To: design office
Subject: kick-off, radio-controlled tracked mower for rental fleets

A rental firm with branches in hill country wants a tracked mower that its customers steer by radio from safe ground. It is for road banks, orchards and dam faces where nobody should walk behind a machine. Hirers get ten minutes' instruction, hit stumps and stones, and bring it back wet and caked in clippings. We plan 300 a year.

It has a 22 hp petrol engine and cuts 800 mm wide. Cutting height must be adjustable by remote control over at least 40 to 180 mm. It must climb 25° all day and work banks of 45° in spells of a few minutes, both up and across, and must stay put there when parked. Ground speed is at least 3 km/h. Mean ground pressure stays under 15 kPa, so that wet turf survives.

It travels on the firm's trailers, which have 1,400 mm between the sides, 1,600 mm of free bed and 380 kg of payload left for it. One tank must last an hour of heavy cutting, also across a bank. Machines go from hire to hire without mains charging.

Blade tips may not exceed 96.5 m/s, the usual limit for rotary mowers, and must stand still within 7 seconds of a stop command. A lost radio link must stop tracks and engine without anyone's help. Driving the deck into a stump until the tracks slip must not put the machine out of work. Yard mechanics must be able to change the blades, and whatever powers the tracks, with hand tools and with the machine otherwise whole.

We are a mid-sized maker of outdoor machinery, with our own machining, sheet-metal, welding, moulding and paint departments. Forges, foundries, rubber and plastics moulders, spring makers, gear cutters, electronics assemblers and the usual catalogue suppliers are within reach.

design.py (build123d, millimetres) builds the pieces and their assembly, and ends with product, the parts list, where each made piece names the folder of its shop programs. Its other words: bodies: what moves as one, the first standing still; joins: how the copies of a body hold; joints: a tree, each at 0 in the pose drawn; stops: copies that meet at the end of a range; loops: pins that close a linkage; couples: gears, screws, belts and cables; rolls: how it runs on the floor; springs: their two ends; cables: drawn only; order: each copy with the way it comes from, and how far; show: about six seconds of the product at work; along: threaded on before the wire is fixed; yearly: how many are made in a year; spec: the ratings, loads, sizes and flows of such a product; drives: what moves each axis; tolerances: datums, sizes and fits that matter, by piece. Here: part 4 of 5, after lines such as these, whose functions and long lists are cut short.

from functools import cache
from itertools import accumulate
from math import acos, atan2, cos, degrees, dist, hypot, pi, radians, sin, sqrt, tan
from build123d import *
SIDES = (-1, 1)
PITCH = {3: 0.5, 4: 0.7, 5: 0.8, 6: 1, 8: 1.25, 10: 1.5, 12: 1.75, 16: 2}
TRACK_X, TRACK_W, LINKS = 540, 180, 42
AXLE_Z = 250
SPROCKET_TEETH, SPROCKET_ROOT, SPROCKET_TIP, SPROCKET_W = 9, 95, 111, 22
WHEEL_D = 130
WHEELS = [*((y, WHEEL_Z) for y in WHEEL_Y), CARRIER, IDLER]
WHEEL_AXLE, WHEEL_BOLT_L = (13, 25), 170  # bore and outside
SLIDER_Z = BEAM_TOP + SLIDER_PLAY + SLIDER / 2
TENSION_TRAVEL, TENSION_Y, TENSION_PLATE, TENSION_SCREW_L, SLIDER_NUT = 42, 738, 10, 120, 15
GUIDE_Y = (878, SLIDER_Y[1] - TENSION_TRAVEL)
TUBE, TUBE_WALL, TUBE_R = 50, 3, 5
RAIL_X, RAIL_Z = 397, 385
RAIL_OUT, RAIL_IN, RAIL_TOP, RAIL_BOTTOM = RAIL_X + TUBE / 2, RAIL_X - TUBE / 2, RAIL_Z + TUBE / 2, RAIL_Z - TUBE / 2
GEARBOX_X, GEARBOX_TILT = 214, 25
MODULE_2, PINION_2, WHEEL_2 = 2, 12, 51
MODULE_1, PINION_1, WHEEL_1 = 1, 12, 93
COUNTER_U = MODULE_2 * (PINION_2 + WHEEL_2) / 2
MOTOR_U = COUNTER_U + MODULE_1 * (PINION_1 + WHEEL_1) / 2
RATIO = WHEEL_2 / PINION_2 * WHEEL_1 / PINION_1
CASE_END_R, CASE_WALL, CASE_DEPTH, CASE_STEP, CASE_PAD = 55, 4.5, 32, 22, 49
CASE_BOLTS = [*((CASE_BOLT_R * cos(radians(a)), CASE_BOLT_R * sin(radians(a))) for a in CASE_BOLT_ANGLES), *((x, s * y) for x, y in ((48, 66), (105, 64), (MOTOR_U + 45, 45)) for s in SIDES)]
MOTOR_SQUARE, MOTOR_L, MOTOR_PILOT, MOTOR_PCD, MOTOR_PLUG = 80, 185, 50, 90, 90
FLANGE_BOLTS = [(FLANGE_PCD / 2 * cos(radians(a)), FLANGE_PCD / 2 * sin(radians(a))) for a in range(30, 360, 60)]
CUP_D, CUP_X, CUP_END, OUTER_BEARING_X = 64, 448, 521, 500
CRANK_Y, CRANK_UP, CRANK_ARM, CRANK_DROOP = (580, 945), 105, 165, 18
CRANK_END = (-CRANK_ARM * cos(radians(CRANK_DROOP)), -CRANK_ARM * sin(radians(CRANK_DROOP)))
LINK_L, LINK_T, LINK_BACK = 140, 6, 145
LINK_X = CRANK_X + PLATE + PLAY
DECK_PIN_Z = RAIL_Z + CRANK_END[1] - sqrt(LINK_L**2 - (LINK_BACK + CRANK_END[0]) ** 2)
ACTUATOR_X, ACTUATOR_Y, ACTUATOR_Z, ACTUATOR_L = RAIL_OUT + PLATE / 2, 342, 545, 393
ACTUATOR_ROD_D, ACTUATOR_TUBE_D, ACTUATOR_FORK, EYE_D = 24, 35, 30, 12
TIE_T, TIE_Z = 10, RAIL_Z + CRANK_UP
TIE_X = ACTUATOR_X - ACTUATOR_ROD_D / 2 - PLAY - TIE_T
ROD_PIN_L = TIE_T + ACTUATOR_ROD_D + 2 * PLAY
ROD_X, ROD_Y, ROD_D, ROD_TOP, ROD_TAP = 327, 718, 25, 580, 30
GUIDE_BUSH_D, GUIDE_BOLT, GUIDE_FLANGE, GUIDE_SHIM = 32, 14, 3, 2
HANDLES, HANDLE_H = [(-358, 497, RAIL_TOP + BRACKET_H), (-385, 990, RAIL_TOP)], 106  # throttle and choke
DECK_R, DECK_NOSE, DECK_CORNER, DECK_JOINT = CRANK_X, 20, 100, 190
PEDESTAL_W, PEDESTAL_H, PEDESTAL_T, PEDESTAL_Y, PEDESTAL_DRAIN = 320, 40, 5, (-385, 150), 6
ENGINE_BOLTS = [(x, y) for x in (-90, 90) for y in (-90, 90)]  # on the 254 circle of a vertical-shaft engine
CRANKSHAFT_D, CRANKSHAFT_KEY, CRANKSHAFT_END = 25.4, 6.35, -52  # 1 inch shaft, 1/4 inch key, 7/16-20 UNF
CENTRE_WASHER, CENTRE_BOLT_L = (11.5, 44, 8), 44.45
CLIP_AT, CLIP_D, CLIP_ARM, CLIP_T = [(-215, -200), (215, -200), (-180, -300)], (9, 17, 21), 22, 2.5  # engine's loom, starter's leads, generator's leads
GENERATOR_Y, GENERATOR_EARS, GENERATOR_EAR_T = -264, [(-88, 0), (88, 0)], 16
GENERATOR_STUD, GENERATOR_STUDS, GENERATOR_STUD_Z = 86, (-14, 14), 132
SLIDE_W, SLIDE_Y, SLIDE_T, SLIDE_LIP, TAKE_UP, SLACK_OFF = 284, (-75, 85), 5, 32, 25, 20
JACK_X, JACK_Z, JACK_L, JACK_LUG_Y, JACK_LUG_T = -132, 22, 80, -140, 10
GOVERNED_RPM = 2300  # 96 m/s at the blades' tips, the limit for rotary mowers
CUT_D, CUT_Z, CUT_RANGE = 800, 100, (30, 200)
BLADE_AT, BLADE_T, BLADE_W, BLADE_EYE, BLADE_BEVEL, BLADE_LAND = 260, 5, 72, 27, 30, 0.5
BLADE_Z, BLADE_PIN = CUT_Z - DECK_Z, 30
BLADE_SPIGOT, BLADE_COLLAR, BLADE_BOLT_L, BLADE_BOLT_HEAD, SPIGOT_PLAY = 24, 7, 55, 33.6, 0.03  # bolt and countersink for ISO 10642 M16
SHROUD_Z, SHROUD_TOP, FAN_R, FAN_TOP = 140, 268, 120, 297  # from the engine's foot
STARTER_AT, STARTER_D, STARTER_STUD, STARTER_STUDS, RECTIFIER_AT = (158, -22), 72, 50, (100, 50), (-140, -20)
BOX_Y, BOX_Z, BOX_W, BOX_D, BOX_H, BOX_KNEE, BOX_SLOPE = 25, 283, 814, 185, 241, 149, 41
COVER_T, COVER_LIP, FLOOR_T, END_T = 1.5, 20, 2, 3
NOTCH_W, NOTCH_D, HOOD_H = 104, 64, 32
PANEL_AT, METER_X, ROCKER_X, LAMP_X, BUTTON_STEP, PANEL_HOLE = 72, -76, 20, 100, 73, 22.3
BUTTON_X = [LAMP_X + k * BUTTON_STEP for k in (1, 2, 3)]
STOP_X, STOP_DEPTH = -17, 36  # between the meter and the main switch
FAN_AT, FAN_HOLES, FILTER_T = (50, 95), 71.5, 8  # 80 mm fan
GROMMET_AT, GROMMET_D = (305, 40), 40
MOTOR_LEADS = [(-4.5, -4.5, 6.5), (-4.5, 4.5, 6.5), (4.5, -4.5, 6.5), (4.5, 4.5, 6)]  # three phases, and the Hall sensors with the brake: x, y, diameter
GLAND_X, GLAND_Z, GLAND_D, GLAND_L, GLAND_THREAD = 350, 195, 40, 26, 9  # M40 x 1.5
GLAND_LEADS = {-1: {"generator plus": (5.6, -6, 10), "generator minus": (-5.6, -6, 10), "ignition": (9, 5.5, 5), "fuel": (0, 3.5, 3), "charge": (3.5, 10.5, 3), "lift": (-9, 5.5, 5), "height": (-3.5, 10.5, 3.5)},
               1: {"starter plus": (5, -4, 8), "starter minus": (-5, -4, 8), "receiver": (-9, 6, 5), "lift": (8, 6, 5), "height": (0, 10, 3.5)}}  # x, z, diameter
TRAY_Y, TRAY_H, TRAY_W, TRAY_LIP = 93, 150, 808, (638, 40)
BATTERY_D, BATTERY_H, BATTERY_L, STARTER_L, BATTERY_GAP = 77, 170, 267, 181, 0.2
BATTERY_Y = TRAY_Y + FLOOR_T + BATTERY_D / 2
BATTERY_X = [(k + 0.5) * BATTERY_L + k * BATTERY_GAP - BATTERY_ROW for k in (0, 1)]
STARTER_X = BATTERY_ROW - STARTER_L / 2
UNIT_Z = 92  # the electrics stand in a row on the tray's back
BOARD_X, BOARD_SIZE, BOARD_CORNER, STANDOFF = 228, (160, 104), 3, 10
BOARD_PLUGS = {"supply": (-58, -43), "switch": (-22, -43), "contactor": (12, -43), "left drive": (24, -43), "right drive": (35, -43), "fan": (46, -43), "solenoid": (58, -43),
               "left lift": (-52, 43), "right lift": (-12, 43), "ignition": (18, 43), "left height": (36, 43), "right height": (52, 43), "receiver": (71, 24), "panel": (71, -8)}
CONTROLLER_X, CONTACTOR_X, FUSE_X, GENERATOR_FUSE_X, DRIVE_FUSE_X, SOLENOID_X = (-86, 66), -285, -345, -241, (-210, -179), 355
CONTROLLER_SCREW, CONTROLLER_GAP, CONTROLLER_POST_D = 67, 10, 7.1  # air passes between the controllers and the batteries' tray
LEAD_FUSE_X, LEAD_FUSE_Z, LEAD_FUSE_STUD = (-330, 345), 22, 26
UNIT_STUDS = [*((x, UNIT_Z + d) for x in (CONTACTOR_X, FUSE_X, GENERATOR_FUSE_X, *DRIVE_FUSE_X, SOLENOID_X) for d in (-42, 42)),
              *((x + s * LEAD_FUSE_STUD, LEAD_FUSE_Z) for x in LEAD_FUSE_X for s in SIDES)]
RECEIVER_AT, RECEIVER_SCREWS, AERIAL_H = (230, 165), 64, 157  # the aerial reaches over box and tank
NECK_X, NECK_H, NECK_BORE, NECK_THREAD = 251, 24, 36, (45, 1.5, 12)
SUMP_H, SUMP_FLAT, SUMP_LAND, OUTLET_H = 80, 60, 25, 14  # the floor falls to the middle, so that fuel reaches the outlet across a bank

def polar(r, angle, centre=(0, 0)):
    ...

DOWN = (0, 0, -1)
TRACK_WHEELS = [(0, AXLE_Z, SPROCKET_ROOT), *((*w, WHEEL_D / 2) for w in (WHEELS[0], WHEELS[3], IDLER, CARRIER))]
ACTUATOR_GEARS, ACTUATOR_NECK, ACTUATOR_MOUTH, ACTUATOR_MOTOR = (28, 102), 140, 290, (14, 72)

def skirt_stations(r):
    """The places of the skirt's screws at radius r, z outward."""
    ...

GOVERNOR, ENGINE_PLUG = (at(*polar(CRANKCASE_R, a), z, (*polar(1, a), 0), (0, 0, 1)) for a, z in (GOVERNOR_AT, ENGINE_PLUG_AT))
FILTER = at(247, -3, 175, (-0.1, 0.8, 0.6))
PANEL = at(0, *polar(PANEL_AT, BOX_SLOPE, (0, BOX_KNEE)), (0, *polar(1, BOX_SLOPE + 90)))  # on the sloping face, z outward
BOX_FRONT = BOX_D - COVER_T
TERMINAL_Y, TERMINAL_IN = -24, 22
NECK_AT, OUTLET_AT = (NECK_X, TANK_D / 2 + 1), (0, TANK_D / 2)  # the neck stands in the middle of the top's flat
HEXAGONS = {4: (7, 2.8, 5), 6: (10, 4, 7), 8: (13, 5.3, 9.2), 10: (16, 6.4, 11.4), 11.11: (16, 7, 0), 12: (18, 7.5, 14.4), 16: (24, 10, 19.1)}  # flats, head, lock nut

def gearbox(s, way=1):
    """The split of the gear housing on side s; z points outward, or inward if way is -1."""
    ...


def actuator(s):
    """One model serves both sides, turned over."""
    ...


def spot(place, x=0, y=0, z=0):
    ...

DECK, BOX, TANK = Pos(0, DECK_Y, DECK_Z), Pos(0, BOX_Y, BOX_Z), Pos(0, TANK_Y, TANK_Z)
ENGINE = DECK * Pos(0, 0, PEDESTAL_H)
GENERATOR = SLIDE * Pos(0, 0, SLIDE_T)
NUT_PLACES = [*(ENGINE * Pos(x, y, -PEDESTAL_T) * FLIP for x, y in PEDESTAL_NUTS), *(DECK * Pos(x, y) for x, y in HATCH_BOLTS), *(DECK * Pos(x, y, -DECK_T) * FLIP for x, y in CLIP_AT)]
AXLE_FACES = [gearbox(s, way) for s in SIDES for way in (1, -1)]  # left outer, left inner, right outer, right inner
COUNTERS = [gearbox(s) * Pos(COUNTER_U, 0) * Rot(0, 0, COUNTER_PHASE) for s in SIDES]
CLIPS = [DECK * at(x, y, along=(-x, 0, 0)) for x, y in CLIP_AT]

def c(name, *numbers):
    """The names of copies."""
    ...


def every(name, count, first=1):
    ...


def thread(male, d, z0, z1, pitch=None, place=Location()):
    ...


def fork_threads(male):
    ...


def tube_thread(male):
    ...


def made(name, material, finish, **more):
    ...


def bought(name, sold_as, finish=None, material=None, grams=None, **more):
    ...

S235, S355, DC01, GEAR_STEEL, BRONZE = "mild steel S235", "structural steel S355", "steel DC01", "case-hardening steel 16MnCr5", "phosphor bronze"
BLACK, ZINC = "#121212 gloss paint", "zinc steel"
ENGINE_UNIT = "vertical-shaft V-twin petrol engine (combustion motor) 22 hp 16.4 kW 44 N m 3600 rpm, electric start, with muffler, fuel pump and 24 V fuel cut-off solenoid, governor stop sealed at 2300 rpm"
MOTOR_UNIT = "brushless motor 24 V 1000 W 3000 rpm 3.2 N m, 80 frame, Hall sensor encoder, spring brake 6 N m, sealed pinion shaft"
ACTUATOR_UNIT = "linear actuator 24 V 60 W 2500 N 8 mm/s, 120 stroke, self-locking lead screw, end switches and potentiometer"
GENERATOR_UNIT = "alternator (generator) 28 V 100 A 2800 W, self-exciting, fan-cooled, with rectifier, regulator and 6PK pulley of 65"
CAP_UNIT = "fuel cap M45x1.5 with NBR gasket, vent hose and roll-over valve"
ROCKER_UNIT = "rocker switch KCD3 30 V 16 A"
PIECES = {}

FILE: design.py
for piece in (
    *(made(n, S235, BLACK) for n in ("Rear tube", "Left rail", "Right rail", "Corner tube", "Front tube", "Rail sleeve", "Tank sleeve", "Frame strut", "Track beam", "Axle hanger", "Box shelf", "Actuator post", "Carrier bracket",
                                     "Slider guide", "Tension plate", "Slider", "Fork bridge", "Fork cheek", "Tube flange", "Outer axle tube", "Middle axle tube", "Bearing cup", "Axle plate", "Deck top", "Deck rear wall",
                                     "Deck front wall", "Deck bearer", "Engine pedestal", "Rod socket", "Socket pad", "Skirt strip", "Guide block", "Lift crank", "Lift link", "Tank tab", "Outlet boss", "Battery strap",
                                     "Control bracket", "Generator slide", "Jack lug", "Hatch cover")),
    made("Tie bar", S355, BLACK), made("Shaft washer", S355, ZINC), made("Centre washer", S355, ZINC), made("Guide shim", DC01, ZINC), made("Axle shim", DC01, ZINC),
    made("Slider nut", S235, BLACK, threads=[thread(False, 16, 0, SLIDER_NUT)]),
    made("Filler neck", S235, BLACK, threads=[thread(True, NECK_THREAD[0], NECK_H - NECK_THREAD[2], NECK_H, NECK_THREAD[1])]),
    *(made(n, DC01, BLACK) for n in ("Box floor", "Axle hood", "Box end", "Box cover", "Battery tray", "Tank back", "Tank front", "Tank floor", "Tank end", "Belt cover")),
    made("Wheel hub", S235, ZINC), made("Wheel dish", DC01, ZINC), made("Wheel axle", "steel C45", ZINC), made("Guide rod", "alloy steel 42CrMo4", ZINC),
    made("Sprocket", "ductile iron", BLACK), made("Gear housing", "aluminium A356", BLACK), made("Gear housing cover", "aluminium A356", BLACK),
    *(made(n, GEAR_STEEL, "steel") for n in ("Output gear", "First gear", "Countershaft")), made("Half shaft", "alloy steel 42CrMo4", "blackened steel"),
    *({n: {"folder": "spacer_ring", "material": "aluminium 5052-H32", "finish": f}} for n, f in (("Spacer ring", BLACK), ("Red spacer ring", "#c0281e paint"), ("Blue spacer ring", "#1590b8 paint"))),
    *(made(n, BRONZE, "bronze") for n in ("Pivot bush", "Link bush", "Tie bush", "Guide bush")),
    made("Deck spring", "spring steel", "#3a2e28 paint"), made("Skirt", "rubber EPDM", "black rubber"),
    made("Cutter hub", "steel C45", ZINC), made("Blade bar", S355, ZINC), made("Blade bush", "alloy steel 42CrMo4", "blackened steel"),
    made("Blade", "alloy steel 42CrMo4", "blackened steel"),
    made("Control board", "FR4", "green"),
    *(bought(n, s, "steel" if "BEARING" in s or "2338" in s else ZINC, "steel" if "2RS" in s else None) for n, s in {
        "Tension screw": f"ISO4017 M16x{TENSION_SCREW_L}", "Jam nut": "ISO4035 M16", "Wheel washer": "ISO7089 M12", "Wheel nut": "ISO7040 M12",
        "Wheel bearing inner": "BEARING 6204 2RS", "Wheel bearing outer": "BEARING 6204 2RS", "Shaft bearing inner": "BEARING 6205 2RS", "Shaft bearing outer": "BEARING 6205 2RS",
        "Countershaft bearing inner": "BEARING 6202", "Countershaft bearing outer": "BEARING 6202", "Housing dowel": "ISO2338 6x16", "Housing screw": "ISO4762 M6x35", "Housing nut": "ISO7040 M6",
        "Shaft bolt, thread lock": "ISO4017 M10x25", "Motor screw, thread lock": "ISO4762 M6x20", "Axle screw, thread lock": "ISO4762 M10x20",
        "Rod bolt, thread lock": "ISO4017 M16x30", "Skirt screw": "ISO7380 M6x20", "Skirt nut": "ISO7040 M6", "Engine bolt, thread lock": "ISO4017 M10x25", "Generator bolt, thread lock": "ISO4017 M10x20",
        "Slide bolt, thread lock": "ISO4017 M8x20", "Jack screw": f"ISO4017 M10x{JACK_L}", "Jack nut": "ISO4035 M10", "Belt cover screw, thread lock": "ISO7380 M6x8", "Hatch bolt, thread lock": "ISO4017 M8x16",
        "Clip bolt, thread lock": "ISO4017 M8x16", "Box washer": "ISO7089 M8", "Strap bolt, thread lock": "ISO4017 M8x20",
        "Bar bolt, thread lock": "ISO4017 M10x25", "Guide bolt, thread lock": "ISO4017 M12x70", "Pivot bolt": "ISO4017 M12x80",
        "Pivot nut": "ISO7040 M12", "Link screw, thread lock": "ISO7380 M8x16", "Tie screw, thread lock": "ISO7380 M8x30", "Actuator nut": "ISO7040 M10",
        "Control nut, thread lock": "ISO4035 M10", "Clinch nut": "CLINCH M5", "Fan screw": "ISO7045 M4x45", "Filter screw": "ISO7045 M4x20", "Fan nut": "ISO10511 M4", "Box bolt, thread lock": "ISO4017 M8x16", "Standoff": f"STANDOFF M3x{STANDOFF}",
        "Controller standoff": f"STANDOFF M4x{CONTROLLER_GAP + FLOOR_T}", "Controller screw, thread lock": "ISO7045 M4x10",
        "Board screw, thread lock": "ISO7045 M3x8", "Unit stud": "STUD M4x12", "Unit nut": "ISO10511 M4", "Cover screw, thread lock": "ISO7380 M5x8", "Tank bolt": "ISO4017 M8x70", "Tank nut": "ISO7040 M8"}.items()),
    bought("Flange screw, thread lock", "ISO4762 M6x25", "#1a1a1a zinc flake steel"),
    bought("Rubber track", "rubber track 180 x 72 x 42, steel cord and core bars", "#22211d rubber", "rubber", 21000),
    bought("Shaft key", "parallel key DIN 6885 A 8x7x36", "steel", "steel C45"), bought("Countershaft key", "parallel key DIN 6885 A 5x5x16", "steel", "steel C45"),
    bought("Crankshaft key", "parallel key 1/4 x 1/4 x 2 3/4 inch", "steel", "steel C45"),
    *(bought(n, "washer ISO 7093 M8", ZINC, "steel") for n in ("Tie washer", "Slide washer")),
    bought("Wheel bolt", f"hexagon bolt DIN 931 M12x{WHEEL_BOLT_L}, class 8.8", ZINC, "steel", threads=[thread(True, 12, 36 - WHEEL_BOLT_L, -WHEEL_BOLT_L)]),
    bought("Wheel circlip", "circlip DIN 471 20x1.2", "blackened steel", "spring steel"),
    bought("Blade bolt", f"countersunk screw ISO 10642 M16x{BLADE_BOLT_L}, class 10.9", "blackened steel", "steel", threads=[thread(True, 16, -9, -BLADE_BOLT_L)]),
    bought("Blade nut", "lock nut ISO 7040 M16, class 10", ZINC, "steel", threads=[thread(False, 16, 0, HEXAGONS[16][2])]),
    *(bought(n, "washer DIN 7349 M16", ZINC, "steel") for n in ("Spring washer", "Blade washer")), bought("Weld nut", "weld nut DIN 929 M8", BLACK, "steel", threads=[thread(False, 8, 6.5, -0.9)]),
    *(bought(n, f"shoulder screw ISO 7379 12x{l:g} M10, class 12.9", "zinc flake steel", "steel", threads=[thread(True, 10, -l, -l - 16)]) for n, l in (("Fork pin", ACTUATOR_FORK), ("Rod pin", ROD_PIN_L))),
    bought("Centre bolt, thread lock", "hexagon bolt 7/16-20 UNF x 1 3/4, grade 8", ZINC, "steel", threads=[thread(True, 11.11, 0, -CENTRE_BOLT_L, 1.27)]),
    bought("Circlip", "circlip DIN 472 52x2", "blackened steel", "spring steel", flexible=True),
    bought("Shaft seal", "radial shaft seal 30x52x7 NBR", "black rubber", "rubber NBR", 18),
    bought("Drain plug", "oil drain plug M10 with bonded seal", "brass", "brass", threads=[thread(True, 10, 0, -10)]),
    bought("Breather", "gearbox breather vent M10", "brass", "brass", threads=[thread(True, 10, 0, -10)]),
    bought("Track motor", MOTOR_UNIT, BLACK, "aluminium", 3100), bought("Track motor rotor", MOTOR_UNIT, "steel", "steel", 1200),
    bought("Engine block", ENGINE_UNIT, "aluminium", "aluminium", 23500, threads=[thread(False, 10, 0, 24, place=Pos(x, y)) for x, y in ENGINE_BOLTS]),
    bought("Crankshaft", ENGINE_UNIT, "#202020 paint", "steel", 11000, threads=[thread(False, 11.11, CRANKSHAFT_END - PEDESTAL_H, CRANKSHAFT_END - PEDESTAL_H + 36, 1.27)]),
    bought("Engine shroud", ENGINE_UNIT, "#262522 plastic", "PP-GF30", 1500), bought("Fan guard", ENGINE_UNIT, "#33322d plastic", "PP-GF30", 200),
    bought("Air cleaner", ENGINE_UNIT, "#45443a plastic", "PP-GF30", 600), bought("Dipstick tube", ENGINE_UNIT, "black plastic", "PA6-GF30", 60),
    bought("Oil cap", ENGINE_UNIT, "#f2c410 plastic", "PA6-GF30", 40), bought("Muffler", ENGINE_UNIT, "#1c1a18 paint", "steel", 3200),
    bought("Fuel pump", ENGINE_UNIT, "black plastic", "PA6-GF30", 180), bought("Fuel filter", ENGINE_UNIT, "#eadfcf plastic", "PA6", 25),
    bought("Starter motor", ENGINE_UNIT, "#1c1a18 paint", "steel", 2400), bought("Engine rectifier", ENGINE_UNIT, "black plastic", "PA6-GF30", 100),
    bought("Engine pulley", "ribbed-belt pulley 6PK, 160 outside, 1 inch bore", "blackened steel", "cast iron"), bought("Generator belt", "V-ribbed belt 6PK890", "black rubber", "rubber EPDM", 95),
    bought("Generator", GENERATOR_UNIT, "aluminium", "aluminium", 4900, threads=[thread(False, 10, 0, GENERATOR_EAR_T, place=Pos(x, y)) for x, y in GENERATOR_EARS]),
    bought("Generator pulley", GENERATOR_UNIT, "steel", "steel", 2700),
    bought("Actuator housing", ACTUATOR_UNIT, "#3c3a35 paint", "aluminium", 1700, threads=[*fork_threads(False), tube_thread(False)]),
    bought("Actuator fork", ACTUATOR_UNIT, "aluminium", "aluminium", 100, threads=fork_threads(True)),
    bought("Actuator tube", ACTUATOR_UNIT, "aluminium", "aluminium", 300, threads=[tube_thread(True)]), bought("Actuator rod", ACTUATOR_UNIT, "stainless steel", "stainless steel 304", 450),
    bought("Engine control", "twist-lock T-handle push-pull control, M10 bulkhead", "#2a2926 plastic", "steel", 130, threads=[thread(True, 10, 0, -TUBE - 14)]),
    bought("Drive battery", "sealed lead-acid battery 12 V 32 Ah, 6-EVF-32", "#2b2b2b plastic", "ABS", 9500),
    bought("Starter battery", "sealed lead-acid starter battery 12 V 20 Ah", "#2b2b2b plastic", "ABS", 6000),
    bought("Motor controller", "brushless motor controller 24 V 45 A, 90 A peak, servo pulse input, brake output", "aluminium", "aluminium", 650),
    bought("Main contactor", "DC contactor 24 V 200 A, coil 8 W", "black plastic", "steel", 350), bought("Starter solenoid", "starter solenoid 150 A, coil 24 V 20 W", "brass", "steel", 280),
    *(bought(n, f"bolt-down fuse 32 V {amps} A in its holder", "black plastic", "PA6-GF30", 90) for n, amps in (("Main fuse", 150), ("Generator fuse", 125), ("Drive fuse", 70))),
    bought("Radio receiver", "radio receiver 2.4 GHz 5 V 0.2 W, PPM output, fail-safe relay 30 V 2 A, whip aerial, IP65", "black plastic", "PA6-GF30", 60),
    bought("Box fan", "fan 80 x 25, 24 V 2 W", "black plastic", "PBT-GF30", 80), bought("Grommet", "four-way membrane grommet for a 40 hole", "black rubber", "rubber NBR"),
    bought("Air filter", "fan filter 80 x 80 x 8 with a 45 ppi foam mat", "black plastic", "ABS", 16), bought("Cover seal", "self-adhesive EPDM foam strip 8 x 6", "black rubber", "EPDM foam", 2),
    *(bought(f"{side} cable gland", f"cable gland M40x1.5 with a {len(GLAND_LEADS[s])}-hole insert", "black plastic", "PA6", threads=[thread(True, GLAND_D, 0, -GLAND_THREAD, 1.5)]) for side, s in zip(("Left", "Right"), SIDES)),
    bought("Gland nut", "gland lock nut M40x1.5", "black plastic", "PA6", threads=[thread(False, GLAND_D, 0, 6, 1.5)]),
    *(bought(n, f"rubber-lined P-clip {d} mm, M8", ZINC, "steel", 14) for n, d in zip(("Loom clip", "Starter lead clip", "Generator lead clip"), CLIP_D)),
    *(bought(n, f"blade fuse 32 V {amps} A in its holder", "black plastic", "PA6-GF30", 18) for n, amps in (("Control fuse", 15), ("Charge fuse", 20))),
    bought("Battery pad", "self-adhesive EPDM foam pad 100 x 30 x 6", "black rubber", "EPDM foam", 3),
    bought("Battery meter", "battery meter 24 V 0.2 W, clip-in", "#3d3f38 plastic", "ABS", 22),
    bought("Main switch", ROCKER_UNIT, "#2a2a2a plastic", "PA6", 8), bought("Main switch rocker", ROCKER_UNIT, "#e0301e plastic", "PC", 2),
    bought("Pilot lamp", "pilot lamp AD16-22 24 V 0.5 W", "#e01020 plastic", "PC", 18, threads=[thread(True, 22, 0, -20, 1)]),
    bought("Push button", "momentary push button 22 mm, 24 V 3 A, IP65", "stainless steel", "stainless steel 304", 30, threads=[thread(True, 22, 0, -20, 1)]),
    bought("Stop button", "latching mushroom stop button 22 mm, normally closed, 30 V DC 10 A, IP65", "#e01020 plastic", "PC", 40, threads=[thread(True, 22, 0, -20, 1)]),
    bought("Panel nut", "panel nut M22x1", "nickel", "brass", threads=[thread(False, 22, 0, 4, 1)]),
    bought("Fuel cap", CAP_UNIT, "#10a0c8 paint", "aluminium", 70, threads=[thread(False, NECK_THREAD[0], 0, -10, NECK_THREAD[1])]), bought("Vent hose", CAP_UNIT, "black rubber", "rubber NBR", 12),
    bought("Fuel tap", "fuel shut-off tap M10 with strainer and bonded seal, 8 mm barb", "brass", "brass", threads=[thread(True, 10, 0, -10)]),
    bought("Tank vent", "fuel tank vent M10 with roll-over valve and bonded seal", "brass", "brass", threads=[thread(True, 10, 0, -10)]),
):
    PIECES |= piece

NAMES = {-1: "left", 1: "right"}
WHEEL_NAMES = ("wheel 1", "wheel 2", "wheel 3", "wheel 4", "carrier wheel", "idler")
ENGINE_COPIES = [f"{n}-1" for n in ("Engine block", "Engine shroud", "Fan guard", "Air cleaner", "Dipstick tube", "Oil cap", "Muffler", "Fuel pump", "Fuel filter", "Starter motor", "Engine rectifier")]
X, Y, Z = (1, 0, 0), (0, 1, 0), (0, 0, 1)
BACK = (0, -1, 0)
bodies, joins, joints, loops, couples, stops, springs, drives = {"frame": c("Rear tube")}, [], [], [], [], [], [], []


def join(how, first, *others):
    joins.extend([first, other, how] for other in others)


def hinge(name, on, copies, where, axis=X, **more):
    bodies[name] = copies
    joints.append({"name": name, "type": "hinge", "on": on, "moves": name, "at": list(where), "axis": axis, **more})


def slide(name, on, copies, where, axis, span, **more):
    bodies[name] = copies
    joints.append({"name": name, "type": "slide", "on": on, "moves": name, "at": list(where), "axis": axis, "range": span, **more})


def crank_angle(lift):
    """The cranks' turn about x that raises the deck by lift."""
    y, z = -LINK_BACK, DECK_PIN_Z + lift - RAIL_Z
    reach = hypot(y, z)
    return degrees(atan2(-z, -y) - acos((CRANK_ARM**2 + reach**2 - LINK_L**2) / (2 * CRANK_ARM * reach))) - CRANK_DROOP


def rod_travel(lift):
    y, z = polar(CRANK_UP, 90 + crank_angle(lift))
    return round(hypot(ACTUATOR_L + y, z - CRANK_UP) - ACTUATOR_L, 1)


LIFT = [cut - CUT_Z for cut in CUT_RANGE]
slide("deck", "frame", [*c("Deck top"), *c("Deck rear wall"), *c("Deck front wall"), *every("Deck bearer", 2), *c("Engine pedestal"), *every("Rod socket", 2), *every("Guide rod", 2),
                        *every("Socket pad", 2), *every("Weld nut", len(NUT_PLACES)), *c("Loom clip"), *c("Starter lead clip"), *c("Generator lead clip"), *every("Clip bolt, thread lock", 3), *every("Skirt nut", 13),
                        *c("Generator slide"), *every("Slide washer", 4), *every("Slide bolt, thread lock", 4), *c("Jack lug"), *c("Jack screw"), *c("Jack nut"),
                        *c("Belt cover"), *every("Belt cover screw, thread lock", 2), *c("Hatch cover"), *every("Hatch bolt, thread lock", 4),
                        *every("Spring washer", 2), *every("Rod bolt, thread lock", 4), *c("Skirt"), *c("Skirt strip"), *every("Skirt screw", 13), *ENGINE_COPIES,
                        *every("Engine bolt, thread lock", 4), *c("Generator belt"), *c("Generator"), *every("Generator bolt, thread lock", 2), *c("Link bush", 2, 4, 6, 8),
                        *c("Link screw, thread lock", 2, 4, 6, 8)], (ROD_X, ROD_Y, RAIL_Z), Z, LIFT)
hinge("cutter", "deck", [*c("Crankshaft"), *c("Crankshaft key"), *c("Engine pulley"), *c("Cutter hub"), *c("Blade bar"), *every("Bar bolt, thread lock", 2), *c("Centre washer"),
                         *c("Centre bolt, thread lock"), *every("Blade bush", 2), *every("Blade bolt", 2), *every("Blade washer", 2), *every("Blade nut", 2)], spot(ENGINE, z=60), DOWN)
hinge("generator", "deck", c("Generator pulley"), spot(GENERATOR, z=12), DOWN)
couples.append({"follows": "generator", "drive": "cutter", "between": ["Generator pulley-1", "Engine pulley-1"], "belt": "Generator belt-1"})
# The engine is ordered with its governor's stop sealed at this speed, where it gives 10.6 kW and each blade pulls 6.7 kN on its bush.
# The generator then turns at 5700 rpm and gives its full current; its belt carries 4.7 kW, 0.8 kW a rib.
drives.append({"joint": "cutter", "by": ["Engine block-1", "Crankshaft-1"], "rated": 44, "peak": 44, "speed": GOVERNED_RPM * 6})

# Welds are MAG fillets and butts; those of the sleeves and under the fork bridges are dressed flush, those of the tank are continuous and leak tested.
# The outer axle tubes are welded in a jig that holds flange face to bearing shoulder within 0.5; the inner bearings float 2 either way.
# The gear housings' splits and motor flanges are closed with anaerobic flange sealant, which has no thickness here; each holds 0.3 l of gear oil
join("weld", "Rear tube-1", "Left rail-1", "Right rail-1")
join("weld", "Left rail-1", "Control bracket-1")
join("weld", "Deck top-1", "Deck rear wall-1", "Deck front wall-1", "Engine pedestal-1", *every("Socket pad", 2), *every("Deck bearer", 2))
join("weld", "Engine pedestal-1", "Jack lug-1")
join("weld", "Engine pedestal-1", *every("Weld nut", 4))  # projection welds
join("weld", "Deck top-1", *every("Weld nut", 7, 5))  # projection welds
join("weld", "Deck rear wall-1", "Deck front wall-1", *every("Deck bearer", 2))
join("weld", "Box floor-1", *every("Box end", 2), *every("Axle hood", 2))
join("weld", "Tank back-1", "Tank front-1", "Tank floor-1", "Filler neck-1", "Outlet boss-2", *every("Tank end", 2))
join("weld", "Tank front-1", "Tank floor-1", *every("Tank end", 2))
join("weld", "Tank floor-1", "Outlet boss-1", *every("Tank end", 2))
join("weld", "Middle axle tube-1", *c("Tube flange", 2, 4))
join("press", "Box floor-1", *every("Clinch nut", 6), *every("Unit stud", 2, len(UNIT_STUDS) + 1))
join("press", "Battery tray-1", *every("Standoff", 6), *every("Controller standoff", 4), *every("Unit stud", len(UNIT_STUDS)))
join("glue", "Battery strap-1", *every("Battery pad", 5))
join("glue", "Box cover-1", *every("Cover seal", 2))
join("snap", "Box floor-1", *every("Grommet", 2))
join("snap", "Box cover-1", "Battery meter-1", "Main switch-1")

for n, s in enumerate(SIDES, 1):
    side, pair, rail = NAMES[s], (2 * n - 1, 2 * n), f"{NAMES[s].title()} rail-1"
    join("weld", rail, f"Corner tube-{n}", f"Actuator post-{n}", *c("Frame strut", *pair), *every("Rail sleeve", 4, 4 * n - 3), *c("Tank sleeve", *pair))
    join("weld", "Front tube-1", f"Corner tube-{n}")
    join("weld", f"Track beam-{n}", *c("Frame strut", *pair), f"Axle hanger-{n}", f"Carrier bracket-{n}", f"Slider guide-{n}", f"Tension plate-{n}")
    join("weld", f"Axle hanger-{n}", f"Box shelf-{n}", f"Frame strut-{pair[0]}")
    join("weld", f"Slider-{n}", f"Slider nut-{n}", f"Fork bridge-{n}")
    join("weld", f"Fork bridge-{n}", *c("Fork cheek", *pair))
    join("weld", f"Socket pad-{n}", f"Rod socket-{n}")
    join("weld", f"Outer axle tube-{n}", f"Tube flange-{pair[0]}", f"Bearing cup-{n}")
    join("weld", f"Bearing cup-{n}", f"Axle plate-{n}")
    join("weld", f"Tank end-{n}", f"Tank tab-{n}")
    join("press", f"Guide block-{n}", f"Guide bush-{n}")
    join("press", f"Gear housing-{n}", f"Shaft seal-{n}")  # its rubber skin is 0.3 oversize, and is drawn as fitted
    join("press", f"Gear housing cover-{n}", *c("Housing dowel", *pair))
    join("press", f"Countershaft-{n}", *c("Countershaft bearing inner", *pair))
    join("press", f"Half shaft-{n}", *c("Shaft bearing inner", *pair))
    join("snap", f"Bearing cup-{n}", f"Circlip-{n}")

    hinge(f"{side} sprocket", "frame", [f"Sprocket-{n}", f"Half shaft-{n}", f"Output gear-{n}", *(k for name in ("Shaft key", "Shaft bearing inner", "Shaft washer", "Shaft bolt, thread lock") for k in c(name, *pair))],
          (s * OUTER_BEARING_X, 0, AXLE_Z), (-1, 0, 0))
    hinge(f"{side} countershaft", "frame", [f"Countershaft-{n}", f"First gear-{n}", f"Countershaft key-{n}", *c("Countershaft bearing inner", *pair)], spot(gearbox(s), COUNTER_U), (-1, 0, 0))
    hinge(f"{side} motor", "frame", [f"Track motor rotor-{n}"], spot(gearbox(s), MOTOR_U, 0, CASE_PAD), (-1, 0, 0))
    couples += [{"follows": f"{side} countershaft", "drive": f"{side} sprocket", "ratio": -WHEEL_2 / PINION_2, "between": [f"Countershaft-{n}", f"Output gear-{n}"]},
                {"follows": f"{side} motor", "drive": f"{side} countershaft", "ratio": -WHEEL_1 / PINION_1, "between": [f"Track motor rotor-{n}", f"First gear-{n}"]}]
    # 3.5 km/h. The motor's 3.2 N m, less 6 % in the gears, climb 30 degrees steadily; a bank of 45 takes a third more, and the controller allows twice.
    drives.append({"joint": f"{side} sprocket", "by": [f"Track motor-{n}", f"Track motor rotor-{n}"], "rated": 99, "peak": 198, "speed": round(3000 * 6 / RATIO), "brake": True})

    idler = 6 * n
    # The taut track ends the tensioner's travel, with 28 of thread in hand for wear; the jam nuts are then drawn against the plate to lock the screw.
    hinge(f"{side} tension screw", "frame", [f"Tension screw-{n}", *c("Jam nut", *pair)], (s * TRACK_X, TENSION_Y, SLIDER_Z), BACK, range=[-TENSION_TRAVEL * 360 / PITCH[16], 0])
    slide(f"{side} tensioner", "frame", [f"Slider-{n}", f"Slider nut-{n}", f"Fork bridge-{n}", *c("Fork cheek", *pair), f"Wheel axle-{idler}", f"Wheel bolt-{idler}", f"Wheel nut-{idler}",
                                         *(k for name in ("Wheel bearing inner", "Wheel circlip", "Wheel washer") for k in c(name, 2 * idler - 1, 2 * idler))],
          (s * TRACK_X, sum(GUIDE_Y) / 2, SLIDER_Z), Y, [-TENSION_TRAVEL, 0])
    couples.append({"follows": f"{side} tensioner", "drive": f"{side} tension screw", "ratio": PITCH[16] / 360, "between": [f"Slider nut-{n}", f"Tension screw-{n}"]})
    stops.append({"joint": f"{side} tensioner", "at": -TENSION_TRAVEL, "between": [f"Fork bridge-{n}", f"Slider guide-{n}"]})
    for k, (name, (y, z)) in enumerate(zip(WHEEL_NAMES, WHEELS), idler - 5):
        ends = (2 * k - 1, 2 * k)
        join("weld", f"Wheel hub-{k}", *c("Wheel dish", *ends))
        join("press", f"Wheel hub-{k}", *c("Wheel bearing outer", *ends))
        join("snap", f"Wheel axle-{k}", *c("Wheel circlip", *ends))
        hinge(f"{side} {name}", f"{side} tensioner" if k == idler else "frame", [f"Wheel hub-{k}", *c("Wheel dish", *ends), *c("Wheel bearing outer", *ends)], (s * TRACK_X, y, z), (-1, 0, 0))
        if (y, z, WHEEL_D / 2) in TRACK_WHEELS[1:4]:
            couples.append({"follows": f"{side} {name}", "drive": f"{side} sprocket", "between": [f"Wheel dish-{2 * k}", f"Sprocket-{n}"], "belt": f"Rubber track-{n}"})

    # Links, tie bar and actuator swing as their loops let them
    for k, end, y in zip(pair, ("rear", "front"), CRANK_Y):
        hinge(f"{side} {end} crank", "frame", [f"Lift crank-{k}", f"Link bush-{2 * k - 1}", f"Link screw, thread lock-{2 * k - 1}", f"Tie bush-{k}", f"Tie washer-{k}", f"Tie screw, thread lock-{k}"],
              (s * ACTUATOR_X, y, RAIL_Z), range=[round(crank_angle(lift), 1) for lift in LIFT[::-1]])
        hinge(f"{side} {end} link", f"{side} {end} crank", [f"Lift link-{k}"], (s * (LINK_X + LINK_T / 2), y + CRANK_END[0], RAIL_Z + CRANK_END[1]), range=[-50, 50])
        loops.append({"between": [f"{side} {end} link", "deck"], "at": [s * (LINK_X + LINK_T / 2), y - LINK_BACK, DECK_PIN_Z], "axis": X})
    hinge(f"{side} tie bar", f"{side} rear crank", [f"Tie bar-{n}", f"Rod pin-{n}", f"Actuator nut-{pair[1]}"], (s * (TIE_X + TIE_T / 2), CRANK_Y[0], TIE_Z), range=[-40, 40])
    loops.append({"between": [f"{side} tie bar", f"{side} front crank"], "at": [s * (TIE_X + TIE_T / 2), CRANK_Y[1], TIE_Z], "axis": X})
    hinge(f"{side} actuator swing", "frame", [f"Actuator housing-{n}", f"Actuator fork-{n}", f"Actuator tube-{n}", f"Fork pin-{n}", f"Actuator nut-{pair[0]}"], spot(actuator(s)), range=[-4, 1])
    slide(f"{side} actuator", f"{side} actuator swing", [f"Actuator rod-{n}"], spot(actuator(s), z=ACTUATOR_MOUTH), Y, [rod_travel(lift) for lift in LIFT])
    loops.append({"between": [f"{side} actuator", f"{side} tie bar"], "at": spot(actuator(s), z=ACTUATOR_L), "axis": X})
    drives.append({"joint": f"{side} actuator", "by": [f"Actuator housing-{n}", f"Actuator rod-{n}"], "rated": 2500, "peak": 2500, "speed": 8,
                   "brake": True})
    springs.append({"copy": f"Deck spring-{n}", "from": ["frame", [s * ROD_X, ROD_Y, RAIL_TOP + GUIDE_FLANGE]], "to": ["deck", [s * ROD_X, ROD_Y, ROD_TOP]]})
    hinge(f"blade {n}", "cutter", [f"Blade-{n}"], spot(DECK, s * BLADE_AT, 0, BLADE_Z + BLADE_T / 2), Z, slack=True)  # its speed alone holds it out


def put(copies, way=None, travel=60, **more):
    step = {"put": [copies] if isinstance(copies, str) else copies, **more}
    return {**step, "from": [round(v, 6) for v in way], "travel": travel} if way else step


def group(name, steps, way=None, travel=60):
    """Built aside, then put in as one."""
    return [{"group": name, "steps": steps}, put(f"@{name}", way, travel)]


def both_rings(name, k):
    return [f"{name} inner-{k}", f"{name} outer-{k}"]


def wheel_steps(k, way):
    return [*group(f"wheel {k}", [put(f"Wheel hub-{k}"), put(f"Wheel dish-{2 * k - 1}", (-1, 0, 0)), put(f"Wheel dish-{2 * k}", X), put(both_rings("Wheel bearing", 2 * k - 1), (-1, 0, 0), 30),
                                  put(f"Wheel axle-{k}", X, 140), put(both_rings("Wheel bearing", 2 * k), X, 30),
                                  put(f"Wheel circlip-{2 * k - 1}", (-1, 0, 0), 10), put(f"Wheel circlip-{2 * k}", X, 10)], way, 160)]


def wheel_bolts(s, *wheels):
    return [*(put(c("Wheel washer", *(2 * k - (way < 0) for k in wheels)), (way, 0, 0), 30) for way in SIDES), put(c("Wheel bolt", *wheels), (s, 0, 0), WHEEL_BOLT_L + 5), put(c("Wheel nut", *wheels), (-s, 0, 0), 25)]


def flange_screws(k):
    """Each is laid beside the tube, then run in along it."""
    move = lambda x, y, z: [round(b - a, 2) for a, b in zip(spot(AXLE_FACES[k - 1]), spot(AXLE_FACES[k - 1], x, y, z))]
    return [put(f"Flange screw, thread lock-{n}", path=[move(0, 0, 30), move(3 * x, 3 * y, 0)]) for n, (x, y) in enumerate(FLANGE_BOLTS, 6 * k - 5)]


def drive_steps(n, s):
    out, into, (a, b), bolts = (s, 0, 0), (-s, 0, 0), (2 * n - 1, 2 * n), len(CASE_BOLTS)
    across = (0, *polar(1, -GEARBOX_TILT))
    return group(f"{NAMES[s]} drive", [
        put(f"Gear housing cover-{n}"), put(c("Housing dowel", a, b), out, 20),
        *group(f"countershaft {n}", [put(f"Countershaft-{n}"), put(both_rings("Countershaft bearing", b), into, 20), put(f"Countershaft key-{n}", tuple(COUNTERS[n - 1].x_axis.direction), 20)], out),
        *group(f"half shaft {n}", [put(f"Half shaft-{n}"), put(f"Shaft key-{a}", across, 20), put(f"Output gear-{n}", into)], out, 110),
        put(both_rings("Shaft bearing", a), into, 30), put(f"Shaft washer-{a}", into, 20), put(f"Shaft bolt, thread lock-{a}", into, 30),
        put(f"First gear-{n}", out, 360), put(both_rings("Countershaft bearing", a), out, 30),
        *group(f"gear housing {n}", [put(f"Gear housing-{n}"), put(f"Shaft seal-{n}", out, 25)], out, 360),
        put(every("Housing screw", bolts, bolts * (n - 1) + 1), out, 80), put(every("Housing nut", bolts, bolts * (n - 1) + 1), into), put([f"Drain plug-{n}", f"Breather-{n}"], into, 30),
        put([f"Track motor-{n}", f"Track motor rotor-{n}"], out, 50), put(every("Motor screw, thread lock", 4, 4 * n - 3), out, 25), put(("Spacer ring-1", "Blue spacer ring-1")[n - 1], out, 300),
        *group(f"axle tube {n}", [put(f"Outer axle tube-{n}"), put(f"Tube flange-{a}", into, 20), put(f"Bearing cup-{n}", out, 20), put(f"Axle plate-{n}", out)], out, 310),
        *flange_screws(a), put(both_rings("Shaft bearing", b), out, 70), put(f"Circlip-{n}", out)], out, 30)


def lift_steps(n, s):
    out, into, pair = (s, 0, 0), (-s, 0, 0), (2 * n - 1, 2 * n)
    return [put(c("Lift crank", *pair), out, 20), put(c("Pivot bush", *pair), out, 20), put(c("Pivot bolt", *pair), out, 85), put(c("Pivot nut", *pair), into, 25),
            put(c("Lift link", *pair), out, 15), put(every("Link bush", 4, 4 * n - 3), out, 15), put(every("Link screw, thread lock", 4, 4 * n - 3), out, 20),
            put(c("Tie bush", *pair), into, 20), put(f"Tie bar-{n}", into, 20), put(c("Tie washer", *pair), into, 10), put(c("Tie screw, thread lock", *pair), into, 35)]


def actuator_steps(n, s):
    out, pair = (s, 0, 0), (2 * n - 1, 2 * n)
    return [put([f"Actuator {part}-{n}" for part in ("housing", "fork", "tube", "rod")], Z, 80), put([f"Fork pin-{n}", f"Rod pin-{n}"], out, 55), put(c("Actuator nut", *pair), path=[(-s * 25, 0, 0), (0, 0, 100)])]


both = lambda steps: [step for n, s in enumerate(SIDES, 1) for step in steps(n, s)]
nose = [tuple(place.z_axis.direction) for place in skirt_stations(DECK_R)]
panel_up = tuple(PANEL.z_axis.direction)
# Each weldment is coated when its welds are done, before anything is bolted, pressed or stuck to it; the steps leave that pause out
order = [
    put("Rear tube-1"), put(["Left rail-1", "Right rail-1"], Y), put(every("Corner tube", 2), Y), put("Front tube-1", Y), put(every("Frame strut", 4), DOWN), put(every("Track beam", 2), DOWN),
    put(every("Axle hanger", 2), BACK, 200), put(every("Box shelf", 2), Z), put(every("Carrier bracket", 2) + every("Slider guide", 2) + every("Tension plate", 2), Z),
    *both(lambda n, s: [put(every("Rail sleeve", 4, 4 * n - 3), (s, 0, 0)), put(f"Actuator post-{n}", (s, 0, 0), 20)]), put(every("Tank sleeve", 4), Z), put("Control bracket-1", Z),
    put(every("Tension screw", 2), BACK, TENSION_SCREW_L), put(c("Jam nut", 1, 3), Y, TENSION_SCREW_L), put(c("Jam nut", 2, 4), Y, TENSION_SCREW_L - 10),
    *(step for k in (1, 2, 3, 4, 7, 8, 9, 10) for step in wheel_steps(k, DOWN)), *wheel_steps(5, Z), *wheel_steps(11, Z), *wheel_bolts(-1, 1, 2, 3, 4, 5), *wheel_bolts(1, 7, 8, 9, 10, 11),
    *both(lambda n, s: group(f"idler {n}", [put(f"Slider-{n}"), put(f"Slider nut-{n}", BACK), put(f"Fork bridge-{n}", Y), put(c("Fork cheek", 2 * n - 1, 2 * n), Y), *wheel_steps(6 * n, Y), *wheel_bolts(s, 6 * n)], Y, 290)),
    *group("axle", [put("Middle axle tube-1"), put("Tube flange-2", (-1, 0, 0), 20), put("Tube flange-4", X, 20), put("Red spacer ring-1", (-1, 0, 0), 20), put("Spacer ring-2", X, 20),
                    *both(lambda n, s: [*drive_steps(n, s), *flange_screws(2 * n)])], BACK, 260),
    put(every("Axle shim", 2), BACK, 100),
    *both(lambda n, s: [put(every("Axle screw, thread lock", 4, 4 * n - 3), (-s, 0, 0), 22), put(f"Shaft key-{2 * n}", (0, *polar(1, -GEARBOX_TILT)), 20), put(f"Sprocket-{n}", (s, 0, 0)),
                        put(f"Shaft washer-{2 * n}", (s, 0, 0), 20), put(f"Shaft bolt, thread lock-{2 * n}", (s, 0, 0), 30),
                        put(f"Guide shim-{n}", (-s, 0, 0), 10), *group(f"guide {n}", [put(f"Guide block-{n}"), put(f"Guide bush-{n}", Z)], (-s, 0, 0)), put(c("Guide bolt, thread lock", 2 * n - 1, 2 * n), (s, 0, 0), 80)]),
    *group("deck", [
        put("Deck top-1"), put(every("Weld nut", 4, 5), Z), put(every("Weld nut", 3, 9), DOWN), put("Deck rear wall-1", DOWN), put("Deck front wall-1", DOWN),
        *group("pedestal", [put("Engine pedestal-1"), put(every("Weld nut", 4), DOWN), put("Jack lug-1", Z)], Z),
        put(every("Socket pad", 2), Z), put(every("Rod socket", 2), Z), put("Deck bearer-1", (-1, 0, 0)), put("Deck bearer-2", X),
        put(every("Guide rod", 2), Z), put(c("Rod bolt, thread lock", 1, 3), DOWN, 40),
        *group("engine", [put([*ENGINE_COPIES, "Crankshaft-1"]), put("Crankshaft key-1", X, 20)], Z, 120), put(every("Engine bolt, thread lock", 4), DOWN, 80), put("Engine pulley-1", DOWN, 100),
        *group("generator", [put("Generator slide-1"), put(["Generator-1", "Generator pulley-1"], Z, 45), put(every("Generator bolt, thread lock", 2), DOWN, 25)], Z, 45),
        put("Generator belt-1", in_place="wound"),  # endless: fed in through the hatch, and laid on from the open rear with the slide forward
        put(every("Slide washer", 4), Z, 10), put(every("Slide bolt, thread lock", 4), Z, 25),
        {"group": "jack", "steps": [put("Jack screw-1"), put("Jack nut-1", BACK, 60)]}, put("@jack", path=[(0, 50, 0), (-70, 0, 0), (0, -400, 0)]),
        put("Belt cover-1", BACK, 30), put(every("Belt cover screw, thread lock", 2), Z, 12), put("Hatch cover-1", DOWN), put(every("Hatch bolt, thread lock", 4), DOWN, 20),
        put(["Loom clip-1", "Starter lead clip-1", "Generator lead clip-1"], Z, 20), put(every("Clip bolt, thread lock", 3), Z, 20), put("Cutter hub-1", DOWN, 80),
        *group("blades", [put("Blade bar-1"), put(every("Blade", 2), DOWN, 20), put(every("Blade bush", 2), DOWN, 20), put(every("Blade bolt", 2), DOWN), put(every("Blade washer", 2), Z, 30), put(every("Blade nut", 2), Z, 30)], DOWN, 40),
        put(every("Bar bolt, thread lock", 2), DOWN, 30), put("Centre washer-1", DOWN, 20), put("Centre bolt, thread lock-1", DOWN, 50), put("Skirt-1", Y), put("Skirt strip-1", Y),
        *(step for k, way in enumerate(nose, 1) for step in (put(f"Skirt screw-{k}", way, 25), put(f"Skirt nut-{k}", [-v for v in way], 15)))], DOWN, 600),
    put(every("Deck spring", 2), Z, 180), put(every("Spring washer", 2), Z, 20), put(c("Rod bolt, thread lock", 2, 4), Z, 40),
    *group("box", [put("Box floor-1"), put(every("Axle hood", 2), Z), put("Box end-1", (-1, 0, 0)), put("Box end-2", X), put(every("Clinch nut", 3), Y, 10), put(every("Clinch nut", 3, 4), BACK, 10),
                   put(every("Unit stud", 2, len(UNIT_STUDS) + 1), BACK, 15), put(["Left cable gland-1", "Right cable gland-1"], Y, 15), put(every("Gland nut", 2), BACK, 15), put(every("Grommet", 2), DOWN, 15),
                   put("Air filter-1", X, 15), put("Box fan-1", X, 30), put(every("Fan screw", 4), (-1, 0, 0), 50), put(every("Fan nut", 4), X, 15),
                   put("Air filter-2", (-1, 0, 0), 15), put(every("Filter screw", 4), X, 25), put(every("Fan nut", 4, 5), (-1, 0, 0), 15), put("Radio receiver-1", Y, 20), put(every("Unit nut", 2, len(UNIT_STUDS) + 1), Y, 15)], Z, 260),
    put(every("Box washer", 2), Z, 10), put(every("Box bolt, thread lock", 2), Z, 25),
    *group("electrics", [put("Battery tray-1"), put(every("Standoff", 6) + every("Controller standoff", 4) + every("Unit stud", len(UNIT_STUDS)), Y, 15), put("Control board-1", BACK, 30), put(every("Board screw, thread lock", 6), BACK, 15),
                         put([*every("Motor controller", 2), "Main contactor-1", "Main fuse-1", "Generator fuse-1", *every("Drive fuse", 2), "Starter solenoid-1", "Control fuse-1", "Charge fuse-1"], BACK, 30),
                         put(every("Unit nut", len(UNIT_STUDS)), BACK, 15), put(every("Controller screw, thread lock", 4), BACK, 15)], Z, 250),
    *(put(battery, Z, 250) for battery in (*every("Drive battery", 2), "Starter battery-1")),
    *group("strap", [put("Battery strap-1"), put(every("Battery pad", 3), DOWN, 15), put("Battery pad-4", X, 15), put("Battery pad-5", (-1, 0, 0), 15)], Z, 250), put(every("Strap bolt, thread lock", 2), Z, 25),
    *group("panel", [put("Box cover-1"), put(["Battery meter-1", "Stop button-1", "Pilot lamp-1", *every("Push button", 3)], panel_up, 50), put(["Main switch-1", "Main switch rocker-1"], panel_up, 40),
                     put(every("Panel nut", 5), [-v for v in panel_up], 50), put("Cover seal-1", (-1, 0, 0), 15), put("Cover seal-2", X, 15)], Z, 250),
    put(every("Cover screw, thread lock", 3), BACK, 15), put(every("Cover screw, thread lock", 3, 4), Y, 15),
    *group("tank", [put("Tank back-1"), put(["Filler neck-1", "Outlet boss-2"], Z), put("Tank floor-1", Y), put("Outlet boss-1", DOWN), put("Tank front-1", Y), *both(lambda n, s: [put(f"Tank end-{n}", (s, 0, 0)), put(f"Tank tab-{n}", (s, 0, 0))]),
                    put("Fuel tap-1", DOWN, 20), put("Tank vent-1", Z, 20)], Z, 360),
    put(every("Tank bolt", 4), Z, 220), put(every("Tank nut", 4), DOWN, 20), put(["Fuel cap-1", "Vent hose-1"], Z, 30), *both(lift_steps),
    put(every("Engine control", 2), Z, 240), put("Control nut, thread lock-1", path=[(0, 0, -66), (32, -22, 0), (0, 0, 280)]), put("Control nut, thread lock-2", DOWN, 20), *both(actuator_steps),
    put(every("Rubber track", 2), in_place="wound"),  # endless: levered on from the side, with the machine on blocks and the idler drawn back
]


def cable(d, finish, *corners):
    """Straight runs between corners (x, y, z) or (x, y, z, body), with bends of three and a half diameters."""
    points, on = [Vector(p[:3]) for p in corners], [p[3] if len(p) > 3 else "frame" for p in corners]
    runs = [b - a for a, b in zip(points, points[1:])]
    ways, through = [run.normalized() for run in runs], []
    need = [0, *(max(d, 3.5 * d * tan(radians(a.get_angle(b)) / 2)) for a, b in zip(ways, ways[1:])), 0]
    for k, p in enumerate(points):
        near = [j for j in (k - 1, k) if 0 <= j < len(runs)]
        back = need[k] * min(1, *(0.9 * runs[j].length / max(need[j] + need[j + 1], 1) for j in near))
        through += [[on[k], [round(v, 1) for v in p + ways[j] * back * (1 if j == k else -1)], [round(v, 3) for v in ways[j]]] for j in near]
    cables.append({"d": d, "finish": finish, "through": through})


def box(*corners):
    return [spot(BOX, *p) for p in corners]


def deck(*corners):
    return [(*spot(DECK, *p), "deck") for p in corners]


def pole(x, length, s):
    """Up from a battery's terminal."""
    x, y = x + s * (length / 2 - TERMINAL_IN), BATTERY_Y + TERMINAL_Y
    return x, y, 2 * FLOOR_T + BATTERY_H + 6


def plug(name, rise, dx=0, dz=0):
    """Out of a plug on the control board; dx and dz lead to one of its pins."""
    x, z = BOARD_X + BOARD_PLUGS[name][0] + dx, UNIT_Z + BOARD_PLUGS[name][1] + dz
    return [(x, TRAY_Y - STANDOFF + FLOOR_T - 1.6 - up, z) for up in (0, rise)]


def through_gland(s, name, start):
    """Straight through a gland's insert, from start inside the box."""
    x, z, d = GLAND_LEADS[s][name]
    return [(s * GLAND_X + x, y, GLAND_Z + z) for y in (start, BOX_FRONT + GLAND_L + 3 * d + 4)]


def through_clip(k, across, up=0):
    """From the slack loop down to a clip on the deck, which takes the flexing off the terminals."""
    x, y, z = spot(DECK.inverse() * CLIPS[k], -CLIP_ARM, 0, CLIP_T + CLIP_D[k] / 2 + up)
    return deck((1.06 * x + across, y - 110, z + 30), (x + across, y - 40, z), (x + across, y + 40, z))

def to_generator(y):
    return deck(*((-GENERATOR_STUD - x, GENERATOR_Y + y, PEDESTAL_H + SLIDE_T + GENERATOR_STUD_Z) for x in (60 + y, 0)))


def to_engine(place, x, y, rise):
    return [(*spot(ENGINE * place, x, y, z), "deck") for z in (rise + 45, rise)]


def fuse_stud(x, s):
    return x, TRAY_Y - 34, UNIT_Z + s * 25


def to_starter(z):
    return deck(*((STARTER_AT[0], STARTER_AT[1] - y, PEDESTAL_H + z) for y in (STARTER_STUD + 40, STARTER_STUD)))


def fuse_tab(k, s):
    """Out from a tab of the control fuse (0) or the charge fuse (1)."""
    return [(LEAD_FUSE_X[k] + s * 14, TRAY_Y - up, LEAD_FUSE_Z) for up in (25, 45)]


# Supply rails
#   24 V, 90 A, 180 A peak: two 12 V 32 Ah batteries in series behind a 150 A fuse, charged at 28 V by the generator through its 125 A fuse, all on 25 mm2 leads.
#       After the contactor each motor controller has a 70 A fuse and 10 mm2 leads. All terminals wear rubber boots.
#   24 V, 8 A: from the main fuse through the 15 A control fuse, the board's 10 A fuse, the main switch and the panel's stop button.
#   The run circuit: from that rail through the receiver's fail-safe relay to the contactor's coil and the engine's fuel cut-off, side by side, and back through the board's MOSFET.
#       Both need current to run. The main switch, the panel's or the handset's stop button, a lost radio link or a broken wire stops the fuel without the processor's help;
#       the track drives lose their supply and their spring brakes close. A relay on the board also earths the engine's ignition.
#   5 V, 0.1 A: the board's converter, for its processor, the receiver and the actuators' potentiometers.
#   12 V, 120 A while cranking: the starter battery, through the solenoid; the engine's own coil and rectifier charge it through the 20 A charge fuse.
# Loads and sensors
#   Track motors, 45 A, 90 A peak: a motor controller each, three phase leads of 10 mm2, and a seven-core cable for the Hall sensors and the brake; the board sends servo pulses.
#   Lift actuators, 2.5 A: two reversing relays each on the board; a two-core lead for the motor, a three-core lead for the potentiometer.
#   Contactor coil with the fuel cut-off, 0.6 A, and starter solenoid coil: MOSFETs on the board. Fan, meter, lamp, the start, up and down buttons, receiver: plugs on the board.
# A grey or sheathed cable holds all the cores of its load, and is drawn as one
RED, DARK, GREY = "#b01818 rubber", "black rubber", "#555555 rubber"
cables = []
minus, link_a = (pole(BATTERY_X[1], BATTERY_L, s) for s in (1, -1))
link_b, plus = (pole(BATTERY_X[0], BATTERY_L, s) for s in (1, -1))
starter_minus, starter_plus = (pole(STARTER_X, STARTER_L, s) for s in SIDES)
STUD_Y, PLUG_Y, PLUG_TOP = TRAY_Y - 64, TRAY_Y - CONTROLLER_GAP - 19, UNIT_Z + 50
fused, solenoid_in = fuse_stud(FUSE_X, -1), (SOLENOID_X - 15, TRAY_Y - 68, UNIT_Z)
cable(10, RED, *box(link_a, (link_a[0] - 23, link_a[1], link_a[2] + 4), link_b))
cable(10, RED, *box(plus, (plus[0], 56, plus[2]), fuse_stud(FUSE_X, 1)))
cable(10, RED, *box(fused, (FUSE_X + 8, STUD_Y - 4, UNIT_Z - 18), (CONTACTOR_X - 15, TRAY_Y - 68, UNIT_Z)))
cable(10, RED, *box(fused, (FUSE_X + 30, 56, 59), (GENERATOR_FUSE_X - 30, 56, 59), fuse_stud(GENERATOR_FUSE_X, -1)))
cable(10, RED, *box((CONTACTOR_X + 15, TRAY_Y - 68, UNIT_Z), (DRIVE_FUSE_X[0] - 20, 25, 76), fuse_stud(DRIVE_FUSE_X[0], -1)))
cable(10, RED, *box(*(fuse_stud(x, -1) for x in DRIVE_FUSE_X)))
cable(3.5, RED, *box(fused, (FUSE_X, TRAY_Y - 50, UNIT_Z - 36), *fuse_tab(0, -1)[::-1]))
cable(3.5, RED, *box(*fuse_tab(0, 1), (LEAD_FUSE_X[0] - 8, 18, 34), (LEAD_FUSE_X[0] + 20, 24, UNIT_Z - 38), (140, 20, UNIT_Z - 38), *plug("supply", 45, -2)[::-1]))
cable(3.5, DARK, *box(minus, (152, 60, 172), (150, 40, 70), *plug("supply", 30, 2)[::-1]))
for tab, end in ((-8, [spot(PANEL, ROCKER_X + 2, -8, -27)]), (8, [(STOP_X + 14, 82, 157), spot(PANEL, STOP_X, -5, -STOP_DEPTH)])):
    cable(3.5, RED, *box(*plug("switch", 52 + tab / 4, tab / 2), (120, 28 + tab / 4, 125 + tab / 2), (ROCKER_X + 20, 30 + tab / 4, 152), *end))
cable(3.5, RED, *box(spot(PANEL, ROCKER_X - 2, 8, -27), spot(PANEL, STOP_X + 14, 5, -STOP_DEPTH - 10), spot(PANEL, STOP_X, 5, -STOP_DEPTH)))  # puts the stop button in series with the main switch
cable(3, GREY, *box(*plug("contactor", 70), (CONTACTOR_X, 13, UNIT_Z - 43), (CONTACTOR_X, TRAY_Y - 63, UNIT_Z - 14)))
cable(3, GREY, *box(*plug("contactor", 24), (BOARD_X + 40, 56, UNIT_Z), *plug("receiver", 24)[::-1]))  # its live core goes out and back through the receiver's relay
cable(3, GREY, *box(*plug("solenoid", 60), (SOLENOID_X, 22, UNIT_Z - 43), (SOLENOID_X, TRAY_Y - 63, UNIT_Z - 14)))
cable(2.5, GREY, *box(*plug("fan", 74), (-350, 9, UNIT_Z - 43), (FILTER_T + 25 - BOX_W / 2, 13, FAN_AT[1] - 25)))
cable(5, GREY, *box(*plug("receiver", 24), (302, 60, 160), (302, 92, 218), (312, 140, 218), *through_gland(1, "receiver", 140), (RECEIVER_AT[0] + 70, BOX_FRONT + 45, RECEIVER_AT[1] + 10),
                    (RECEIVER_AT[0] + 50, BOX_FRONT + 14, RECEIVER_AT[1] + 10), (RECEIVER_AT[0] + 25, BOX_FRONT + 12, RECEIVER_AT[1] + 10)))
for k, (x, depth, pin) in enumerate(((METER_X - 12, 14, 7), (METER_X + 12, 14, 1), (LAMP_X, 42, 6), *((x, 34, n) for n, x in enumerate(BUTTON_X, 2)))):
    cable(2.5, GREY, *box(*plug("panel", 30 + 3 * k, 0, 2.5 * (pin - 4)), (BOARD_X + 60, 50 - 3 * k, 150), (x + 16, 50 - 3 * k, 152), (x + 14, 82, 157), spot(PANEL, x, 0, -depth)))
cable(8, RED, *box(starter_plus, (starter_plus[0], 30, starter_plus[2] - 16), solenoid_in))
cable(8, RED, *box((SOLENOID_X + 15, TRAY_Y - 68, UNIT_Z), (SOLENOID_X + 15, 25, 150), *through_gland(1, "starter plus", 100)), (345, 276, 420), (322, 276, 300), (285, 400, 260),
      *through_clip(1, 4), *to_starter(STARTER_STUDS[0]))
cable(8, DARK, *box(starter_minus, (starter_minus[0] + 30, 100, 196), *through_gland(1, "starter minus", 112)), (330, 276, 420), (300, 276, 305), (270, 395, 260),
      *through_clip(1, -4), *to_starter(STARTER_STUDS[1]))
cable(10, RED, *box(fuse_stud(GENERATOR_FUSE_X, 1), (GENERATOR_FUSE_X, 52, 160), (-270, 104, 194), *through_gland(-1, "generator plus", 104)), (-285, 270, 430), (-240, 270, 280), (-216, 320, 250),
      *through_clip(2, 5.2), *to_generator(GENERATOR_STUDS[0]))
cable(10, DARK, *box(minus, (minus[0] - 40, 98, 207), (-290, 88, 207), *through_gland(-1, "generator minus", 88)), (-297, 270, 422), (-253, 270, 272), (-229, 320, 245),
      *through_clip(2, -5.2), *to_generator(GENERATOR_STUDS[1]))
cable(5, DARK, *box(*plug("ignition", 28), (229, 56, 165), (229, 88, 214), (215, 146, 222), *through_gland(-1, "ignition", 146)), (-335, 283, 475), (-322, 280, 300), (-290, 440, 270),
      *through_clip(0, 1.9), *to_engine(ENGINE_PLUG, 0, -4, 12))
cable(3, GREY, *box((CONTACTOR_X, TRAY_Y - 63, UNIT_Z + 14), (CONTACTOR_X, 22, 145), (-300, 92, 219), (-315, 128, 220), *through_gland(-1, "fuel", 128)), (-346, 284, 478), (-330, 280, 297), (-297, 442, 265),
      *through_clip(0, -2.3, -1.6), *to_engine(ENGINE_PLUG, 0, 4, 12))
cable(3, RED, *box(solenoid_in, (SOLENOID_X - 24, 12, UNIT_Z - 14), (LEAD_FUSE_X[1] - 14, 20, LEAD_FUSE_Z), fuse_tab(1, -1)[0]))
cable(3, RED, *box(*fuse_tab(1, 1), (388, 52, 34), (388, 72, 172), (370, 112, 226), (200, 136, 231), *through_gland(-1, "charge", 136)), (-341, 288, 486), (-335, 284, 303), (-299, 440, 272),
      *through_clip(0, -2.3, 1.6), *deck((-205, -100, PEDESTAL_H + 80), (RECTIFIER_AT[0] - 18, RECTIFIER_AT[1] - 12, PEDESTAL_H + SHROUD_Z - 12)))
for s, x, fuse_x in zip(SIDES, CONTROLLER_X, DRIVE_FUSE_X):
    side, (gx, gy, gz) = NAMES[s], spot(gearbox(s), MOTOR_U - MOTOR_SQUARE / 2 - 11, 0, CASE_PAD + MOTOR_PLUG)
    cable(6.5, RED, *box(fuse_stud(fuse_x, 1), (fuse_x, 44 - 8 * s, 166 - 4 * s), (x - 35, 49 - 12 * s, 172 - 4 * s), (x - 35, PLUG_Y, PLUG_TOP)))
    cable(6.5, DARK, *box(minus, (x + 30 if s > 0 else -20, 98 + 4 * s, 190), (x - 15, PLUG_Y + 8, 180), (x - 15, PLUG_Y, PLUG_TOP)))
    cable(3, GREY, *box(*plug(f"{side} drive", 46 + 2 * s), (135, 30 + 2 * s, 140), (x + 38, 42, 164), (x + 38, PLUG_Y - 7, PLUG_TOP)))
    for dx, dy, d in MOTOR_LEADS:
        across, y, z = s * GROMMET_AT[0] + dx, GROMMET_AT[1] + dy, HOOD_H + 7 + 0.8 * s * dx
        cable(d, DARK, (gx, gy + dy, gz + s * dx), (across, gy + dy, gz + s * dx), *box((across, y, -15), (across, y, z), (s * 200, y + 20, z), (x + s * 50, y + 20, z)))
    for name, rise, lane in (("lift", 208 + 12 * s, 117 + 5 * s), ("height", 277 + 8 * s, 125 + 5 * s)):
        _, z, d = GLAND_LEADS[s][name]
        cable(d, DARK, *box(*plug(f"{side} {name}", 28), (rise, 60, 165), (rise, 90, 212), (rise + s * 12, lane, GLAND_Z + z + 6), *through_gland(s, name, lane)), (s * (372 + d), 320, 470 + 4 * d),
              (s * (372 + d), 385, 480 + 4 * d, f"{side} actuator swing"), (s * (ACTUATOR_X - 26), 385, 505 + 4 * d, f"{side} actuator swing"))

# The fuel hose, and the throttle and choke wires in their sheaths; each hangs slack for the deck's whole lift.
# The hose, 8 x 13 NBR, has a spring clip on each barb, which isn't drawn
tap = spot(TANK, OUTLET_AT[0] + 26, OUTLET_AT[1], -SUMP_H - OUTLET_H - 21)
cable(13, DARK, tap, (190, tap[1], tap[2]), (250, 390, 325), (320, 530, 320), *((*spot(ENGINE * FILTER, z=z), "deck") for z in (-110, -38)))
for (x, y, z), s in zip(HANDLES, SIDES):
    cable(5, DARK, (x, y, z - TUBE - 14), (x, y, 312 + 6 * s), *[(x + 8, 660, 308)] * (y > ROD_Y), (-290, 560 + 15 * s, 306 + 6 * s), *to_engine(GOVERNOR, 6 * s, -6, 3))


def driven(angle):
    """Both sprockets turned by angle, with the wheels that idle on the tracks."""
    idle = round(angle * SPROCKET_ROOT / (WHEEL_D / 2))
    return {f"{side} {name}": value for side in NAMES.values() for name, value in (("sprocket", angle), ("wheel 2", idle), ("wheel 3", idle), ("carrier wheel", idle))}
